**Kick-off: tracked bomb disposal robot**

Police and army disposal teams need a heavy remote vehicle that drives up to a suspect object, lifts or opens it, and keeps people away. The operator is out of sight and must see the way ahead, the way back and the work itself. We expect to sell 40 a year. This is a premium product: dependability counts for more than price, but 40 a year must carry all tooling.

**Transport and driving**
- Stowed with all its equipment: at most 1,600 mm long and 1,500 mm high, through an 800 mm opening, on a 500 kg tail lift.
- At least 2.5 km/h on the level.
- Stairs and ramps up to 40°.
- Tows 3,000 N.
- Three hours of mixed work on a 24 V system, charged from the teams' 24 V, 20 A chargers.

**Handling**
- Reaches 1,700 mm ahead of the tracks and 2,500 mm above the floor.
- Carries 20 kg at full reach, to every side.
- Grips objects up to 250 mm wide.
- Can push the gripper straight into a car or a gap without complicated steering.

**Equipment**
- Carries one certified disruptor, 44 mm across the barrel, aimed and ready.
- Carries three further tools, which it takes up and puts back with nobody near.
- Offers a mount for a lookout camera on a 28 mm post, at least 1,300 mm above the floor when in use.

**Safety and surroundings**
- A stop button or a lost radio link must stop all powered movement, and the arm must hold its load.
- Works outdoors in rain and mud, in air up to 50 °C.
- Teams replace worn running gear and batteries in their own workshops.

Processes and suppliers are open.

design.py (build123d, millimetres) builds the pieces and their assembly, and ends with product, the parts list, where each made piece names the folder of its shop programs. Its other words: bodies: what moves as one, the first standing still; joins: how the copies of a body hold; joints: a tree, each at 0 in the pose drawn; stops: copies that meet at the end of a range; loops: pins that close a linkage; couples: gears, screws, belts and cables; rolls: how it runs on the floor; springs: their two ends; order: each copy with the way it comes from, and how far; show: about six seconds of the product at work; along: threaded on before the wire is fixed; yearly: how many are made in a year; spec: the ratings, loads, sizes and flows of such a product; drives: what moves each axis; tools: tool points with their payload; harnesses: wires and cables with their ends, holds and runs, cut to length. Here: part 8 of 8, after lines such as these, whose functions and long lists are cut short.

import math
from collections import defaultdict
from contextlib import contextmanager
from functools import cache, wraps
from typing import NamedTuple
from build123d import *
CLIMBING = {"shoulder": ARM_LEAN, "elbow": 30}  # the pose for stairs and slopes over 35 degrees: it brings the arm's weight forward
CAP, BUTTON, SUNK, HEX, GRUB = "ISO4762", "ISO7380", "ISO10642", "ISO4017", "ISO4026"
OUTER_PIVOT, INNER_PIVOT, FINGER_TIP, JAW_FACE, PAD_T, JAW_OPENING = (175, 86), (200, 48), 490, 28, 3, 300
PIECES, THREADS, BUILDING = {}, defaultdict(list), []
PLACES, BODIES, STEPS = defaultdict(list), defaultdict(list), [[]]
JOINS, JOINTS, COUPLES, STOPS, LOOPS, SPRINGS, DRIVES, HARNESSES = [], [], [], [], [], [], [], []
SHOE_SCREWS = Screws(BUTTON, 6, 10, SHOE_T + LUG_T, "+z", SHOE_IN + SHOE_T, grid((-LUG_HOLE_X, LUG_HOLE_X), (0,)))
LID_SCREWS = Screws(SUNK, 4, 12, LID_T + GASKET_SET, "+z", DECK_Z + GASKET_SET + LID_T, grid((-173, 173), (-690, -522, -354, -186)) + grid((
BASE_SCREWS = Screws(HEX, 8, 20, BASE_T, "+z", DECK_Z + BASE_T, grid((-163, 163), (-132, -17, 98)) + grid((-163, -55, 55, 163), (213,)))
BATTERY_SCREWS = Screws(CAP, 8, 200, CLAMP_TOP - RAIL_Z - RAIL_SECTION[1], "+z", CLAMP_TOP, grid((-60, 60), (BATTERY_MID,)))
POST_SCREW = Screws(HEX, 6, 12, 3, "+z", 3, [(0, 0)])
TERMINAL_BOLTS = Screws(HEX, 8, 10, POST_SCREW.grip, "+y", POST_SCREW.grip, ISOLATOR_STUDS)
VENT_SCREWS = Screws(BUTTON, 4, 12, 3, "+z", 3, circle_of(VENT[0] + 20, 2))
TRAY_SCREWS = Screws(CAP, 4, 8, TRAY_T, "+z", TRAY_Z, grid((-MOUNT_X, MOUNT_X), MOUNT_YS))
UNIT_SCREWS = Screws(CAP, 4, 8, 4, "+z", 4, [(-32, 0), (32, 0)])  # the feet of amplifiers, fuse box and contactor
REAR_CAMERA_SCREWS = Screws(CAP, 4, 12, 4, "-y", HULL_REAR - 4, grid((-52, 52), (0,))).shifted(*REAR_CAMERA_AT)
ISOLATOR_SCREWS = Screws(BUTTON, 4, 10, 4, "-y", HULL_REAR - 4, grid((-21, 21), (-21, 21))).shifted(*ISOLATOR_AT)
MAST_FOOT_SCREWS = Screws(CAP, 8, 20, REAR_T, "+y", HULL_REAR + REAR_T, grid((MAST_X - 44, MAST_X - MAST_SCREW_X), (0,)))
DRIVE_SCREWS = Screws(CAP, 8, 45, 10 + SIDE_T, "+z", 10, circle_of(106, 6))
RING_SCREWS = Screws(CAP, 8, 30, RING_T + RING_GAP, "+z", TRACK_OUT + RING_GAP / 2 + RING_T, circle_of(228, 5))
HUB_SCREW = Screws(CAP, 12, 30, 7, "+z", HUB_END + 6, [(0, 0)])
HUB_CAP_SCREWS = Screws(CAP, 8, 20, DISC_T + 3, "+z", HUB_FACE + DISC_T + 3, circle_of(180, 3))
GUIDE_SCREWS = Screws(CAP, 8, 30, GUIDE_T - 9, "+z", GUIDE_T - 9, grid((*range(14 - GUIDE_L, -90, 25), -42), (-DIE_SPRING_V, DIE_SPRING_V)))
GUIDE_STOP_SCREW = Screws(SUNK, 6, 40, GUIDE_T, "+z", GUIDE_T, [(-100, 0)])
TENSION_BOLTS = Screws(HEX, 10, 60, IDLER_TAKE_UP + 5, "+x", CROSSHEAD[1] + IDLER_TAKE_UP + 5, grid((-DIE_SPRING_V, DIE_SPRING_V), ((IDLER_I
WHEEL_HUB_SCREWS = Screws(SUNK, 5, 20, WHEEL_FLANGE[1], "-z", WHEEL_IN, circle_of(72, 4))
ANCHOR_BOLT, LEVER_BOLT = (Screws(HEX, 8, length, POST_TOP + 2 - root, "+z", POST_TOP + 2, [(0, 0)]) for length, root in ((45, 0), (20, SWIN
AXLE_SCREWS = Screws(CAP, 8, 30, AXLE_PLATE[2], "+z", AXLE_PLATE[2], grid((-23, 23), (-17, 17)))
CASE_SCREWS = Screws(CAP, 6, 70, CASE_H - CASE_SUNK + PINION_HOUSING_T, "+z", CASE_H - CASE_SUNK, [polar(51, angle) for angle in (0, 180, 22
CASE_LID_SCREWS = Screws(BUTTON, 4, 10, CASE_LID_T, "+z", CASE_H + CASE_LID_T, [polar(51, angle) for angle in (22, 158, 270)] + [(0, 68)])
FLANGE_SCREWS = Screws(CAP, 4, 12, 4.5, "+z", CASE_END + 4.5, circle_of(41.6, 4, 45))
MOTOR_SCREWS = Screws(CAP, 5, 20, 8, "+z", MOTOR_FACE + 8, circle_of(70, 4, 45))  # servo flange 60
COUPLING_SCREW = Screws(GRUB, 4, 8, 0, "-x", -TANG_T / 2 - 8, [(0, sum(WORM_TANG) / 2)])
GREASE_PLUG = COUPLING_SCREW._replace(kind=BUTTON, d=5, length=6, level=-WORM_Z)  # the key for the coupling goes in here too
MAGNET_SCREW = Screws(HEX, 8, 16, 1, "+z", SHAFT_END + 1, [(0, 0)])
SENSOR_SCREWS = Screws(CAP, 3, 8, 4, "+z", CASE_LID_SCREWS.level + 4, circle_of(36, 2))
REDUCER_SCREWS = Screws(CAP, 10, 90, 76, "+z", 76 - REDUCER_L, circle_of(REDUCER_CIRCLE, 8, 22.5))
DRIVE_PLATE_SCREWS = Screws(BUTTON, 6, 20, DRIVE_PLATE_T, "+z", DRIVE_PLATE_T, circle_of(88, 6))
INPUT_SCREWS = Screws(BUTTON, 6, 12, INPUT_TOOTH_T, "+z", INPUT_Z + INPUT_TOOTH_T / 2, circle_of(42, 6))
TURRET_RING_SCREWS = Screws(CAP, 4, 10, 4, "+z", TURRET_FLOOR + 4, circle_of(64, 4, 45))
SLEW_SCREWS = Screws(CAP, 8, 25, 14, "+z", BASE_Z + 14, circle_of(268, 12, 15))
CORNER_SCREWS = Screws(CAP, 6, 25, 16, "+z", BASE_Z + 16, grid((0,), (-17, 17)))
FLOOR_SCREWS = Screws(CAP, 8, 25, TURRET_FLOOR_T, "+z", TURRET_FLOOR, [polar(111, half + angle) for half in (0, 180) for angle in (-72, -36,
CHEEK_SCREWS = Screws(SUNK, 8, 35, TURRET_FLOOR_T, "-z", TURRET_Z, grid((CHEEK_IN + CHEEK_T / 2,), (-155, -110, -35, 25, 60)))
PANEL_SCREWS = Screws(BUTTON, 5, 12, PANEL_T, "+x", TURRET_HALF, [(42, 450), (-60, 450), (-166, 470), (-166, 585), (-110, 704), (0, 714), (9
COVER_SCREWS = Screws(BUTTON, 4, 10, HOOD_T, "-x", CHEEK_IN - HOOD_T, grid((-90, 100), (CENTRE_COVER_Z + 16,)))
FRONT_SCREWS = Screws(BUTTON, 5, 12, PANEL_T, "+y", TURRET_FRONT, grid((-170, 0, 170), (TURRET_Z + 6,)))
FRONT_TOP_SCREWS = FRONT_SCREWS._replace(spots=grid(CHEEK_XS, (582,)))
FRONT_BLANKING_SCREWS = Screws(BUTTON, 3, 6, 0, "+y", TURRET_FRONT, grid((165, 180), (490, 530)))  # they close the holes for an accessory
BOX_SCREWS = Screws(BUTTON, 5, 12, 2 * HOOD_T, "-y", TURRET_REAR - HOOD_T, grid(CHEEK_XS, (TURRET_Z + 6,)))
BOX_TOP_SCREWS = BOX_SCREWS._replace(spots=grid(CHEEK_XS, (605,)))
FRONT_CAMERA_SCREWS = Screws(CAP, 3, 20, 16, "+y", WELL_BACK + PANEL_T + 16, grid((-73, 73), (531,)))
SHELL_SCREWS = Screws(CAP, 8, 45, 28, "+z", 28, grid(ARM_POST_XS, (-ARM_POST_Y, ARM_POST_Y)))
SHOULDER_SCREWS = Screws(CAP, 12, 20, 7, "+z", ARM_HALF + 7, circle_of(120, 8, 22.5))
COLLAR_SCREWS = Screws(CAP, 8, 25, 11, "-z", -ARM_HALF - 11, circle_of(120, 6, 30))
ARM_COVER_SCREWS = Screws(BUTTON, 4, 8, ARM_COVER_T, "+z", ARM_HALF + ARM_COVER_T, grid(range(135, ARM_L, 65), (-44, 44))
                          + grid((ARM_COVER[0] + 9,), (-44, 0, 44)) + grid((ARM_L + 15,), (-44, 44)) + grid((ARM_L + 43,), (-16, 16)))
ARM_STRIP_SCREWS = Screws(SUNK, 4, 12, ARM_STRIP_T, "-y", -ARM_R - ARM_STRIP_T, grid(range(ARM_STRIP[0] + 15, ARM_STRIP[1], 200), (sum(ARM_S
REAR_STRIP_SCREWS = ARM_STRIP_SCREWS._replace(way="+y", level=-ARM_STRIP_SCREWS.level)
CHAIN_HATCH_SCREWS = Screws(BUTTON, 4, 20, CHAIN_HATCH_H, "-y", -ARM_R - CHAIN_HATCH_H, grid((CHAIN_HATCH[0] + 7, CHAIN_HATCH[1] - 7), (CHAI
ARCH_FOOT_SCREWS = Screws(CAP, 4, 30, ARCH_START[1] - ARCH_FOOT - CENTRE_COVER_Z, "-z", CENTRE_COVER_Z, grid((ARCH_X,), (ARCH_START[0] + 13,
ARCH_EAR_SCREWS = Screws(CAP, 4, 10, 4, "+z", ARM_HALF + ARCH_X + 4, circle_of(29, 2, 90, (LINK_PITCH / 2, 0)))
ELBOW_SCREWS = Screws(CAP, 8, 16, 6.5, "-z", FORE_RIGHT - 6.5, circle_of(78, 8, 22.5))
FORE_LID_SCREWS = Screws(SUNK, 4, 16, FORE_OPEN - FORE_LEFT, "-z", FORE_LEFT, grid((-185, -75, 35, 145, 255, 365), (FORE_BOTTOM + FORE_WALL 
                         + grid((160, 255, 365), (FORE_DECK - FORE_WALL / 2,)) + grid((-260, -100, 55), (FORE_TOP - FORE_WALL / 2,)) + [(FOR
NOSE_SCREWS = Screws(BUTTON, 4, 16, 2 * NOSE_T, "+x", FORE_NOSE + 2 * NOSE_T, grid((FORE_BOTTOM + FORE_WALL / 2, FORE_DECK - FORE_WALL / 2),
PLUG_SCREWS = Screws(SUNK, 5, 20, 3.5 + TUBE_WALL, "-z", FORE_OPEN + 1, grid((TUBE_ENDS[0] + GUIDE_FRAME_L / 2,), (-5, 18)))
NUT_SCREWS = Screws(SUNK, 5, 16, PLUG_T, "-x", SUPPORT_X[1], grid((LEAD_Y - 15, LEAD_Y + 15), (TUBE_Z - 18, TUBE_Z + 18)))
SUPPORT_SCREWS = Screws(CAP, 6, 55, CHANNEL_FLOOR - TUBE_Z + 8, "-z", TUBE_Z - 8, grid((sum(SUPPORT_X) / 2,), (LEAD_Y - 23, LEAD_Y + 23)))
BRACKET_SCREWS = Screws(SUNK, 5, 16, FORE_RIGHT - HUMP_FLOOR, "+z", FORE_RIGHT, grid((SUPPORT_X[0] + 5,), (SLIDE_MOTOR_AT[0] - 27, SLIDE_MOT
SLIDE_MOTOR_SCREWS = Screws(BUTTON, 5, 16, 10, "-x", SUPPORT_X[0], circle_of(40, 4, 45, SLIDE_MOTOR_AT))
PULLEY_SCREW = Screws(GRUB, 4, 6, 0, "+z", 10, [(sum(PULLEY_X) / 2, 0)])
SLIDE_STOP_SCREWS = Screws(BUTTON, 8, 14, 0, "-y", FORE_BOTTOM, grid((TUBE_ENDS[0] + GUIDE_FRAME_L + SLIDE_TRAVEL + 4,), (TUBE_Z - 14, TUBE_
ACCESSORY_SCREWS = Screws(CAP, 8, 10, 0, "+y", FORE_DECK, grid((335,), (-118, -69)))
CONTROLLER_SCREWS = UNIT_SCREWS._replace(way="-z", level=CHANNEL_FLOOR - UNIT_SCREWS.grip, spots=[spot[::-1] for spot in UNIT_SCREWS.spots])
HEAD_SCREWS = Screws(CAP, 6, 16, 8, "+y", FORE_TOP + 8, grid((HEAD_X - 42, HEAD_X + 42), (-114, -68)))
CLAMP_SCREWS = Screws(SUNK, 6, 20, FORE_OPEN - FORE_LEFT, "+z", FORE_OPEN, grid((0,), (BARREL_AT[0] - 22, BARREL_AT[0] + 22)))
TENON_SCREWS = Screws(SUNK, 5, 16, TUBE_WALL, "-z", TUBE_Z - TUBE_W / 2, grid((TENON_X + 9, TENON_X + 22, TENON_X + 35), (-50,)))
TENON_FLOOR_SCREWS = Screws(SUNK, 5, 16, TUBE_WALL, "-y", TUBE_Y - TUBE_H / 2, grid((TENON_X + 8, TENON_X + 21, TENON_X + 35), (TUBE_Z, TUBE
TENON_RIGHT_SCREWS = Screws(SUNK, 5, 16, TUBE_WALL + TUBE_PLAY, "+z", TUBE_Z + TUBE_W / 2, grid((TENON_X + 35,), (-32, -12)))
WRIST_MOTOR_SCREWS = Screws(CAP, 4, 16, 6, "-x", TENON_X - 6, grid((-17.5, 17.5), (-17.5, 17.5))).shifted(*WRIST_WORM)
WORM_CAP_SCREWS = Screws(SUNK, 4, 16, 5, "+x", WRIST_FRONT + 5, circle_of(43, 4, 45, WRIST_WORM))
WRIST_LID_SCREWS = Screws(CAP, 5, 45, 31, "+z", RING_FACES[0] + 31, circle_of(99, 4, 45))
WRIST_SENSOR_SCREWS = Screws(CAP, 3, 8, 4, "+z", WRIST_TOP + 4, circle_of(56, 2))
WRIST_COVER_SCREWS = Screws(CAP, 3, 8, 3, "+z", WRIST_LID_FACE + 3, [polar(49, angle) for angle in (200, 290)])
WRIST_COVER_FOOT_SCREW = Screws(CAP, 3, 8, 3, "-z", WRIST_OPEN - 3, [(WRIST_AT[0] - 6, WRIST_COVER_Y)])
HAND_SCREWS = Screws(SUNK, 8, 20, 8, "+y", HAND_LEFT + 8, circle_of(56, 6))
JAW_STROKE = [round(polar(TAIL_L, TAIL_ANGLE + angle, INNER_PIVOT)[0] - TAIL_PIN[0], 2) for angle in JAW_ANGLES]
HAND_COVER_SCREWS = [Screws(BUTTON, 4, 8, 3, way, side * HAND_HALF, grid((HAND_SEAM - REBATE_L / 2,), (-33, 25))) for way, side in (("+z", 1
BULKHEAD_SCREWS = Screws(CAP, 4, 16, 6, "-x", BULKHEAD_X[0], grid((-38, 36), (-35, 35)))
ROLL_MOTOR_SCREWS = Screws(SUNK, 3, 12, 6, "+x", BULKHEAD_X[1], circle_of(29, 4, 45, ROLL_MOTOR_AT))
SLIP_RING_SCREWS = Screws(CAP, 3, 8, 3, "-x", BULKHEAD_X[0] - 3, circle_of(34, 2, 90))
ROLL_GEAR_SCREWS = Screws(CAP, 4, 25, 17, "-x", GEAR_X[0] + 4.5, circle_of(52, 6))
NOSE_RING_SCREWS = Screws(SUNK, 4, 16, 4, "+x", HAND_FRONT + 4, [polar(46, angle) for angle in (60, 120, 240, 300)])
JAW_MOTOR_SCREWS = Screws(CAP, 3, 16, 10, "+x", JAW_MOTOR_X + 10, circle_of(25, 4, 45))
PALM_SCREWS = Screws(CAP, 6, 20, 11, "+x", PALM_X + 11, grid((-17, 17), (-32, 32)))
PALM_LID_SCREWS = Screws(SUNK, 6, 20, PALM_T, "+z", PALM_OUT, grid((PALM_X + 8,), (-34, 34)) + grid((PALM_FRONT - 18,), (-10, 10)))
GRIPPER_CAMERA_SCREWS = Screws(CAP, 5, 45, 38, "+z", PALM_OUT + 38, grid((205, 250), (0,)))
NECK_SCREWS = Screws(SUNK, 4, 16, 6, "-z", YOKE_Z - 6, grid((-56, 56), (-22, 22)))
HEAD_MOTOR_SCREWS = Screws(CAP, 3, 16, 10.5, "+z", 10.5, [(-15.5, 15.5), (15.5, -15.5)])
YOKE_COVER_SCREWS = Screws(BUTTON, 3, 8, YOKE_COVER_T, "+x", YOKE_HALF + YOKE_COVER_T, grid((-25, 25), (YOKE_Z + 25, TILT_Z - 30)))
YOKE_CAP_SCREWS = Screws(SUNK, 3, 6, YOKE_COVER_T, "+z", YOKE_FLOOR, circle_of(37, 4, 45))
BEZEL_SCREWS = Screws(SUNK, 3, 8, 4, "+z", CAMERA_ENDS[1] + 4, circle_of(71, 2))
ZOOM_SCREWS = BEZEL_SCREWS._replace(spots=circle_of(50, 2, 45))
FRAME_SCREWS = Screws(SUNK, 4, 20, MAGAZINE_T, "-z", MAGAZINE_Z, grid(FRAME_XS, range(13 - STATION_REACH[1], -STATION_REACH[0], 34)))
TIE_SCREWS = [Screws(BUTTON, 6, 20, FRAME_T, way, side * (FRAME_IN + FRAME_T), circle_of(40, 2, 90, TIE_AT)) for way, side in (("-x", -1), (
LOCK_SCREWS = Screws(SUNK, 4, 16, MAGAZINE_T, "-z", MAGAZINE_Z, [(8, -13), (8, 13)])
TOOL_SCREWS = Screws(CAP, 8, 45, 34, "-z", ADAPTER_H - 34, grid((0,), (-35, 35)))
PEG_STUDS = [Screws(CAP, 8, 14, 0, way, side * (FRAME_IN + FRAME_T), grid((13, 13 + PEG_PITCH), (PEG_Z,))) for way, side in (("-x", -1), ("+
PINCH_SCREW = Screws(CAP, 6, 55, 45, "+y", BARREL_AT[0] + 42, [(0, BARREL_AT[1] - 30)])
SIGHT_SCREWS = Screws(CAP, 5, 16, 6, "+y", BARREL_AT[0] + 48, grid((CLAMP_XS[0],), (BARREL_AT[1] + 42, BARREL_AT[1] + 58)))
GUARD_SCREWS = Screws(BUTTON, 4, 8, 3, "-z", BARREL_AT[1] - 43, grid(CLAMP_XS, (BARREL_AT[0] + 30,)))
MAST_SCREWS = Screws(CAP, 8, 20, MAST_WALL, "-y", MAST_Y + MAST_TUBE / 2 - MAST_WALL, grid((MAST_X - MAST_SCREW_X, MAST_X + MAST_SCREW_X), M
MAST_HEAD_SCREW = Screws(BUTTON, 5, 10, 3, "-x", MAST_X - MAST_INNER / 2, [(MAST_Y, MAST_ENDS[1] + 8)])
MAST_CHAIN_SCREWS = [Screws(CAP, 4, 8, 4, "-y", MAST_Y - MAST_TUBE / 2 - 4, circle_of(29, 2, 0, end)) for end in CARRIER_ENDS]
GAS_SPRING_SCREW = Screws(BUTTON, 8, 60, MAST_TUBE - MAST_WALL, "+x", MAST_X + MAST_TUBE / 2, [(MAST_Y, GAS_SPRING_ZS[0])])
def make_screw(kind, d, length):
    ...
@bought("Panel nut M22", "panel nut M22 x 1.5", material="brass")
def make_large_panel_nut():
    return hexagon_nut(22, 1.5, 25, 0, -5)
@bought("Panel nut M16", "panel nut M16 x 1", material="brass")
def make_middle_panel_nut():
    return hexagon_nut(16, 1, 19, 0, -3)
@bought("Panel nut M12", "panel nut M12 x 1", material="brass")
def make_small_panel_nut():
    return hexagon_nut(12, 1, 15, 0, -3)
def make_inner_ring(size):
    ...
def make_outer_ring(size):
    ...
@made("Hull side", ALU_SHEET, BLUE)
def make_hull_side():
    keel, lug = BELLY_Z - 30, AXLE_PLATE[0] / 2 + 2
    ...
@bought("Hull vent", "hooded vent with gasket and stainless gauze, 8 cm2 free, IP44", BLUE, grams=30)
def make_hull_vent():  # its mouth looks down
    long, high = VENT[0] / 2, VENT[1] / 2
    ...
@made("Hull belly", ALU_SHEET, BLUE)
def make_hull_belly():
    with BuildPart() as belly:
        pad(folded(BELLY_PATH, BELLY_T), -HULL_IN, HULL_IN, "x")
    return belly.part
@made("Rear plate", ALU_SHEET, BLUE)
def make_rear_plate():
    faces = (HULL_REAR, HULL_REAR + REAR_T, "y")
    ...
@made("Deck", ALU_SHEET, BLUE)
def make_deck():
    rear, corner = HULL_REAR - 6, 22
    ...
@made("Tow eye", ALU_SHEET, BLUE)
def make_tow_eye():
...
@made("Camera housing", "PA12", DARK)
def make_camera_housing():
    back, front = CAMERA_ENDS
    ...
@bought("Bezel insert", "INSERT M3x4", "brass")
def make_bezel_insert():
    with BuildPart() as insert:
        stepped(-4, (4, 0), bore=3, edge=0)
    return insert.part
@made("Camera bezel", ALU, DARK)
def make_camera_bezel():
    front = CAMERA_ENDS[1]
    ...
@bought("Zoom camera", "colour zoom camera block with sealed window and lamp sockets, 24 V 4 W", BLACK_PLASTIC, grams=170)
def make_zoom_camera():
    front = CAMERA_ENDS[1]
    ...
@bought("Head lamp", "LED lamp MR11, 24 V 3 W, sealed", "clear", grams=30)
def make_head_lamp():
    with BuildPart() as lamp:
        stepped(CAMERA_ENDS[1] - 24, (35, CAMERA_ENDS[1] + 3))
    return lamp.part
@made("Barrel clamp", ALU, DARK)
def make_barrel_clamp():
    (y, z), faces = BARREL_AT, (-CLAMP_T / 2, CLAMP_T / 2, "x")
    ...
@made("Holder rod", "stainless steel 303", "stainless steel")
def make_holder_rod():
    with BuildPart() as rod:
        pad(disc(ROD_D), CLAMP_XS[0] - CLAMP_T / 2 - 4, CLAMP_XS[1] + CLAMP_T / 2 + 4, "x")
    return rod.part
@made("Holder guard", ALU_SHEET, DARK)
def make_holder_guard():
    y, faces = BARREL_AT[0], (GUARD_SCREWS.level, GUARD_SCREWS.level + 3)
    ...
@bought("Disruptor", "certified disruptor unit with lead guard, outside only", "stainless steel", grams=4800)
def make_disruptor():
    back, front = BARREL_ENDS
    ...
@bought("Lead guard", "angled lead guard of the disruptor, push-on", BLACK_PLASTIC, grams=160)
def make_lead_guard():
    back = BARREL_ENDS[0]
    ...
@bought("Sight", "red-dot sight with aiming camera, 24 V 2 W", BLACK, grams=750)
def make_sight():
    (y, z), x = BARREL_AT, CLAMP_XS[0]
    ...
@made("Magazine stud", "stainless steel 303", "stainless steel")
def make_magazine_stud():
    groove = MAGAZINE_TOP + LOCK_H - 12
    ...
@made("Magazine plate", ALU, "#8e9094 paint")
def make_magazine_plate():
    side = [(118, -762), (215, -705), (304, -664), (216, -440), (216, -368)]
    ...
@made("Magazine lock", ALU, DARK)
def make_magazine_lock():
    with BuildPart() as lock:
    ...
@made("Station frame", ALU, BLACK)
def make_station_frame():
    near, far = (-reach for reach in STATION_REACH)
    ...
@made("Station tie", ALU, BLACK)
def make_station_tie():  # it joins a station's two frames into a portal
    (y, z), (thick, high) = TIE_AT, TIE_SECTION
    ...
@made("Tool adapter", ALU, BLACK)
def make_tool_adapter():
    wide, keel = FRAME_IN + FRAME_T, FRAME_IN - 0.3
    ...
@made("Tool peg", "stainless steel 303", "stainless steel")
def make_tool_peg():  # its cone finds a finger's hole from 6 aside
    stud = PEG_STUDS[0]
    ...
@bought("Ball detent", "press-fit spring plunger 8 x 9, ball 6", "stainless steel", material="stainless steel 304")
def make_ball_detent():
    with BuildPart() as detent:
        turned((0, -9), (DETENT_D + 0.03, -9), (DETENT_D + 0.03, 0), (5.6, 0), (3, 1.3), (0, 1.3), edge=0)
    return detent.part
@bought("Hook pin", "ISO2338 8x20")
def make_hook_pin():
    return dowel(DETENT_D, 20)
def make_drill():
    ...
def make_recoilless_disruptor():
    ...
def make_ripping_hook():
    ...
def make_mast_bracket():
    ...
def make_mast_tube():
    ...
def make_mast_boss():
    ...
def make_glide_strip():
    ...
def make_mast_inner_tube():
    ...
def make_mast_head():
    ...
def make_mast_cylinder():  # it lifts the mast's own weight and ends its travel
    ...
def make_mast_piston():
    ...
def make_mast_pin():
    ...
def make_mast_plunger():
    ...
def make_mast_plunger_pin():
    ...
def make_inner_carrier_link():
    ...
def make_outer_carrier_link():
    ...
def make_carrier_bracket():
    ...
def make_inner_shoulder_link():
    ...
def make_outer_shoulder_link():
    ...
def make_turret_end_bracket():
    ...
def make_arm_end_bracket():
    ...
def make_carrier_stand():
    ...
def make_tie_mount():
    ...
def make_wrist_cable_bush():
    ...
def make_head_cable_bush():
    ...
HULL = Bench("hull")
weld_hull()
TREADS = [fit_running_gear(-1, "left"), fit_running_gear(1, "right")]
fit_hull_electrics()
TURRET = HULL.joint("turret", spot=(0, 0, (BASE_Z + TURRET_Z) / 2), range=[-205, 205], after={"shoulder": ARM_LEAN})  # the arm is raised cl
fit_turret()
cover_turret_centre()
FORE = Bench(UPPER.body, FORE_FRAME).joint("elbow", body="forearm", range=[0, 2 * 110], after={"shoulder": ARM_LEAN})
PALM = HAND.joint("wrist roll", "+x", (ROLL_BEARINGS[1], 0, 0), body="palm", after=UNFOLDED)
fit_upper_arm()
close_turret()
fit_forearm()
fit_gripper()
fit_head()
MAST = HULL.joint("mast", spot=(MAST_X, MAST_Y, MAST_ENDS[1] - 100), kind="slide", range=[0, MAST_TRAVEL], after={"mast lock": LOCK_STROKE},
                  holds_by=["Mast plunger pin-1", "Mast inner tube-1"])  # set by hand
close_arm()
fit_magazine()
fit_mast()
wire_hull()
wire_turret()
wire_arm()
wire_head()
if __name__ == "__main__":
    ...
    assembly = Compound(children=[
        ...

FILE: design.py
        *[place * make_drill() for place in PLACES["Drill"]],  # Drill
        *[place * make_recoilless_disruptor() for place in PLACES["Recoilless disruptor"]],  # Recoilless disruptor
        *[place * make_ripping_hook() for place in PLACES["Ripping hook"]],  # Ripping hook
        *[place * make_mast_bracket() for place in PLACES["Mast bracket"]],  # Mast bracket
        *[place * make_mast_tube() for place in PLACES["Mast tube"]],  # Mast tube
        *[place * make_mast_boss() for place in PLACES["Mast boss"]],  # Mast boss
        *[place * make_glide_strip() for place in PLACES["Glide strip"]],  # Glide strip
        *[place * make_mast_inner_tube() for place in PLACES["Mast inner tube"]],  # Mast inner tube
        *[place * make_mast_head() for place in PLACES["Mast head"]],  # Mast head
        *[place * make_mast_cylinder() for place in PLACES["Mast cylinder"]],  # Mast cylinder
        *[place * make_mast_piston() for place in PLACES["Mast piston"]],  # Mast piston
        *[place * make_mast_pin() for place in PLACES["Mast pin"]],  # Mast pin
        *[place * make_mast_plunger() for place in PLACES["Mast plunger"]],  # Mast plunger
        *[place * make_mast_plunger_pin() for place in PLACES["Mast plunger pin"]],  # Mast plunger pin
        *[place * make_inner_carrier_link() for place in PLACES["Inner carrier link"]],  # Inner carrier link
        *[place * make_outer_carrier_link() for place in PLACES["Outer carrier link"]],  # Outer carrier link
        *[place * make_carrier_bracket() for place in PLACES["Carrier bracket"]],  # Carrier bracket
        *[place * make_inner_shoulder_link() for place in PLACES["Inner shoulder link"]],  # Inner shoulder link
        *[place * make_outer_shoulder_link() for place in PLACES["Outer shoulder link"]],  # Outer shoulder link
        *[place * make_turret_end_bracket() for place in PLACES["Turret end bracket"]],  # Turret end bracket
        *[place * make_arm_end_bracket() for place in PLACES["Arm end bracket"]],  # Arm end bracket
        *[place * make_carrier_stand() for place in PLACES["Carrier stand"]],  # Carrier stand
        *[place * make_tie_mount() for place in PLACES["Tie mount"]],  # Tie mount
        *[place * make_wrist_cable_bush() for place in PLACES["Wrist cable bush"]],  # Wrist cable bush
        *[place * make_head_cable_bush() for place in PLACES["Head cable bush"]],  # Head cable bush
        *[place * make_inner_ring("30202") for place in PLACES["Bearing 30202 inner ring"]],  # Bearing 30202 inner ring
        *[place * make_outer_ring("30202") for place in PLACES["Bearing 30202 outer ring"]],  # Bearing 30202 outer ring
        *[place * make_inner_ring("32008") for place in PLACES["Bearing 32008 inner ring"]],  # Bearing 32008 inner ring
        *[place * make_outer_ring("32008") for place in PLACES["Bearing 32008 outer ring"]],  # Bearing 32008 outer ring
        *[place * make_inner_ring("32906") for place in PLACES["Bearing 32906 inner ring"]],  # Bearing 32906 inner ring
        *[place * make_outer_ring("32906") for place in PLACES["Bearing 32906 outer ring"]],  # Bearing 32906 outer ring
        *[place * make_inner_ring("32907") for place in PLACES["Bearing 32907 inner ring"]],  # Bearing 32907 inner ring
        *[place * make_outer_ring("32907") for place in PLACES["Bearing 32907 outer ring"]],  # Bearing 32907 outer ring
        *[place * make_inner_ring("32909") for place in PLACES["Bearing 32909 inner ring"]],  # Bearing 32909 inner ring
        *[place * make_outer_ring("32909") for place in PLACES["Bearing 32909 outer ring"]],  # Bearing 32909 outer ring
        *[place * make_inner_ring("32912") for place in PLACES["Bearing 32912 inner ring"]],  # Bearing 32912 inner ring
        *[place * make_outer_ring("32912") for place in PLACES["Bearing 32912 outer ring"]],  # Bearing 32912 outer ring
        *[place * make_inner_ring("61812") for place in PLACES["Bearing 61812 inner ring"]],  # Bearing 61812 inner ring
        *[place * make_outer_ring("61812") for place in PLACES["Bearing 61812 outer ring"]],  # Bearing 61812 outer ring
        *[place * make_inner_ring("6204") for place in PLACES["Bearing 6204 inner ring"]],  # Bearing 6204 inner ring
        *[place * make_outer_ring("6204") for place in PLACES["Bearing 6204 outer ring"]],  # Bearing 6204 outer ring
        *[place * make_inner_ring("6802") for place in PLACES["Bearing 6802 inner ring"]],  # Bearing 6802 inner ring
        *[place * make_outer_ring("6802") for place in PLACES["Bearing 6802 outer ring"]],  # Bearing 6802 outer ring
        *[place * make_inner_ring("6805") for place in PLACES["Bearing 6805 inner ring"]],  # Bearing 6805 inner ring
        *[place * make_outer_ring("6805") for place in PLACES["Bearing 6805 outer ring"]],  # Bearing 6805 outer ring
        *[place * make_inner_ring("71906") for place in PLACES["Bearing 71906 inner ring"]],  # Bearing 71906 inner ring
        *[place * make_outer_ring("71906") for place in PLACES["Bearing 71906 outer ring"]],  # Bearing 71906 outer ring
        *[place * make_inner_ring("ZKLN0832") for place in PLACES["Bearing ZKLN0832 inner ring"]],  # Bearing ZKLN0832 inner ring
        *[place * make_outer_ring("ZKLN0832") for place in PLACES["Bearing ZKLN0832 outer ring"]],  # Bearing ZKLN0832 outer ring
        *[place * make_screw(BUTTON, 3, 6) for place in PLACES["Button screw M3x6"]],  # Button screw M3x6
        *[place * make_screw(BUTTON, 3, 8) for place in PLACES["Button screw M3x8"]],  # Button screw M3x8
        *[place * make_screw(BUTTON, 4, 8) for place in PLACES["Button screw M4x8"]],  # Button screw M4x8
        *[place * make_screw(BUTTON, 4, 10) for place in PLACES["Button screw M4x10"]],  # Button screw M4x10
        *[place * make_screw(BUTTON, 4, 12) for place in PLACES["Button screw M4x12"]],  # Button screw M4x12
        *[place * make_screw(BUTTON, 4, 16) for place in PLACES["Button screw M4x16"]],  # Button screw M4x16
        *[place * make_screw(BUTTON, 4, 20) for place in PLACES["Button screw M4x20"]],  # Button screw M4x20
        *[place * make_screw(BUTTON, 5, 6) for place in PLACES["Button screw M5x6"]],  # Button screw M5x6
        *[place * make_screw(BUTTON, 5, 10) for place in PLACES["Button screw M5x10"]],  # Button screw M5x10
        *[place * make_screw(BUTTON, 5, 12) for place in PLACES["Button screw M5x12"]],  # Button screw M5x12
        *[place * make_screw(BUTTON, 5, 16) for place in PLACES["Button screw M5x16"]],  # Button screw M5x16
        *[place * make_screw(BUTTON, 6, 10) for place in PLACES["Button screw M6x10"]],  # Button screw M6x10
        *[place * make_screw(BUTTON, 6, 12) for place in PLACES["Button screw M6x12"]],  # Button screw M6x12
        *[place * make_screw(BUTTON, 6, 20) for place in PLACES["Button screw M6x20"]],  # Button screw M6x20
        *[place * make_screw(BUTTON, 8, 14) for place in PLACES["Button screw M8x14"]],  # Button screw M8x14
        *[place * make_screw(BUTTON, 8, 60) for place in PLACES["Button screw M8x60"]],  # Button screw M8x60
        *[place * make_screw(CAP, 3, 5) for place in PLACES["Cap screw M3x5"]],  # Cap screw M3x5
        *[place * make_screw(CAP, 3, 8) for place in PLACES["Cap screw M3x8"]],  # Cap screw M3x8
        *[place * make_screw(CAP, 3, 16) for place in PLACES["Cap screw M3x16"]],  # Cap screw M3x16
        *[place * make_screw(CAP, 3, 20) for place in PLACES["Cap screw M3x20"]],  # Cap screw M3x20
        *[place * make_screw(CAP, 4, 8) for place in PLACES["Cap screw M4x8"]],  # Cap screw M4x8
        *[place * make_screw(CAP, 4, 10) for place in PLACES["Cap screw M4x10"]],  # Cap screw M4x10
        *[place * make_screw(CAP, 4, 12) for place in PLACES["Cap screw M4x12"]],  # Cap screw M4x12
        *[place * make_screw(CAP, 4, 16) for place in PLACES["Cap screw M4x16"]],  # Cap screw M4x16
        *[place * make_screw(CAP, 4, 25) for place in PLACES["Cap screw M4x25"]],  # Cap screw M4x25
        *[place * make_screw(CAP, 4, 30) for place in PLACES["Cap screw M4x30"]],  # Cap screw M4x30
        *[place * make_screw(CAP, 5, 16) for place in PLACES["Cap screw M5x16"]],  # Cap screw M5x16
        *[place * make_screw(CAP, 5, 20) for place in PLACES["Cap screw M5x20"]],  # Cap screw M5x20

        *[place * make_screw(CAP, 5, 45) for place in PLACES["Cap screw M5x45"]],  # Cap screw M5x45
        *[place * make_screw(CAP, 6, 16) for place in PLACES["Cap screw M6x16"]],  # Cap screw M6x16
        *[place * make_screw(CAP, 6, 20) for place in PLACES["Cap screw M6x20"]],  # Cap screw M6x20
        *[place * make_screw(CAP, 6, 25) for place in PLACES["Cap screw M6x25"]],  # Cap screw M6x25
        *[place * make_screw(CAP, 6, 55) for place in PLACES["Cap screw M6x55"]],  # Cap screw M6x55
        *[place * make_screw(CAP, 6, 70) for place in PLACES["Cap screw M6x70"]],  # Cap screw M6x70
        *[place * make_screw(CAP, 8, 10) for place in PLACES["Cap screw M8x10"]],  # Cap screw M8x10
        *[place * make_screw(CAP, 8, 16) for place in PLACES["Cap screw M8x16"]],  # Cap screw M8x16
        *[place * make_screw(CAP, 8, 20) for place in PLACES["Cap screw M8x20"]],  # Cap screw M8x20
        *[place * make_screw(CAP, 8, 25) for place in PLACES["Cap screw M8x25"]],  # Cap screw M8x25
        *[place * make_screw(CAP, 8, 30) for place in PLACES["Cap screw M8x30"]],  # Cap screw M8x30
        *[place * make_screw(CAP, 8, 45) for place in PLACES["Cap screw M8x45"]],  # Cap screw M8x45
        *[place * make_screw(CAP, 8, 200) for place in PLACES["Cap screw M8x200"]],  # Cap screw M8x200
        *[place * make_screw(CAP, 10, 90) for place in PLACES["Cap screw M10x90"]],  # Cap screw M10x90
        *[place * make_screw(CAP, 12, 20) for place in PLACES["Cap screw M12x20"]],  # Cap screw M12x20
        *[place * make_screw(CAP, 12, 30) for place in PLACES["Cap screw M12x30"]],  # Cap screw M12x30
        *[place * make_screw(SUNK, 3, 6) for place in PLACES["Countersunk screw M3x6"]],  # Countersunk screw M3x6
        *[place * make_screw(SUNK, 3, 8) for place in PLACES["Countersunk screw M3x8"]],  # Countersunk screw M3x8
        *[place * make_screw(SUNK, 3, 12) for place in PLACES["Countersunk screw M3x12"]],  # Countersunk screw M3x12
        *[place * make_screw(SUNK, 4, 12) for place in PLACES["Countersunk screw M4x12"]],  # Countersunk screw M4x12
        *[place * make_screw(SUNK, 4, 16) for place in PLACES["Countersunk screw M4x16"]],  # Countersunk screw M4x16
        *[place * make_screw(SUNK, 4, 20) for place in PLACES["Countersunk screw M4x20"]],  # Countersunk screw M4x20
        *[place * make_screw(SUNK, 5, 16) for place in PLACES["Countersunk screw M5x16"]],  # Countersunk screw M5x16
        *[place * make_screw(SUNK, 5, 20) for place in PLACES["Countersunk screw M5x20"]],  # Countersunk screw M5x20
        *[place * make_screw(SUNK, 6, 20) for place in PLACES["Countersunk screw M6x20"]],  # Countersunk screw M6x20
        *[place * make_screw(SUNK, 6, 40) for place in PLACES["Countersunk screw M6x40"]],  # Countersunk screw M6x40
        *[place * make_screw(SUNK, 8, 20) for place in PLACES["Countersunk screw M8x20"]],  # Countersunk screw M8x20
        *[place * make_screw(SUNK, 8, 35) for place in PLACES["Countersunk screw M8x35"]],  # Countersunk screw M8x35
        *[place * make_screw(HEX, 6, 12) for place in PLACES["Hexagon bolt M6x12"]],  # Hexagon bolt M6x12
        *[place * make_screw(HEX, 8, 10) for place in PLACES["Hexagon bolt M8x10"]],  # Hexagon bolt M8x10
        *[place * make_screw(HEX, 8, 20) for place in PLACES["Hexagon bolt M8x20"]],  # Hexagon bolt M8x20
        *[place * make_screw(HEX, 8, 45) for place in PLACES["Hexagon bolt M8x45"]],  # Hexagon bolt M8x45
        *[place * make_screw(HEX, 10, 60) for place in PLACES["Hexagon bolt M10x60"]],  # Hexagon bolt M10x60
        *[place * make_screw(GRUB, 4, 6) for place in PLACES["Set screw M4x6"]],  # Set screw M4x6
        *[place * make_screw(GRUB, 4, 8) for place in PLACES["Set screw M4x8"]],  # Set screw M4x8
    ])

product = {
    "name": "Tracked bomb disposal robot",
    "yearly": 40,
    "pieces": PIECES, "bodies": BODIES, "joins": JOINS, "joints": JOINTS, "stops": STOPS, "loops": LOOPS, "couples": COUPLES,
    "springs": SPRINGS, "drives": DRIVES, "harnesses": HARNESSES, "order": STEPS[0],
    "rolls": {"along": [0, 1, 0], "wheels": TREADS},
    "tools": [{"on": "Palm-1", "at": PALM.at(FINGER_TIP - 45, 0, 0), "payload_kg": 20}],
    "spec": {"grams": 375000, "size": [685, None, None], "volts": 24, "run_hours": 3,
             "loads": [{"on": "Tow eye-2", "newtons": 3000, "way": [0, -1, 0]}]},
    "show": [
        {"move": {"roll": 500, **CLIMBING, "camera tilt": 90, "camera pan": 40}, "seconds": 2},
        {"move": {"shoulder": 95, "elbow": 80, "camera pan": 0, "jaws": JAW_STROKE[1]}, "seconds": 1.3},
        {"move": {"turret": -25, "shoulder": 135, "elbow": 103, "slide": 250, "wrist pitch": -5, "wrist roll": 180}, "seconds": 1.5},
        {"move": {"jaws": 2}, "seconds": 0.7},
        {"move": {"shoulder": 85, "elbow": 80, "slide": 0, "turret": 50, "wrist pitch": -45, "roll": 200}, "seconds": 2},
    ],
}
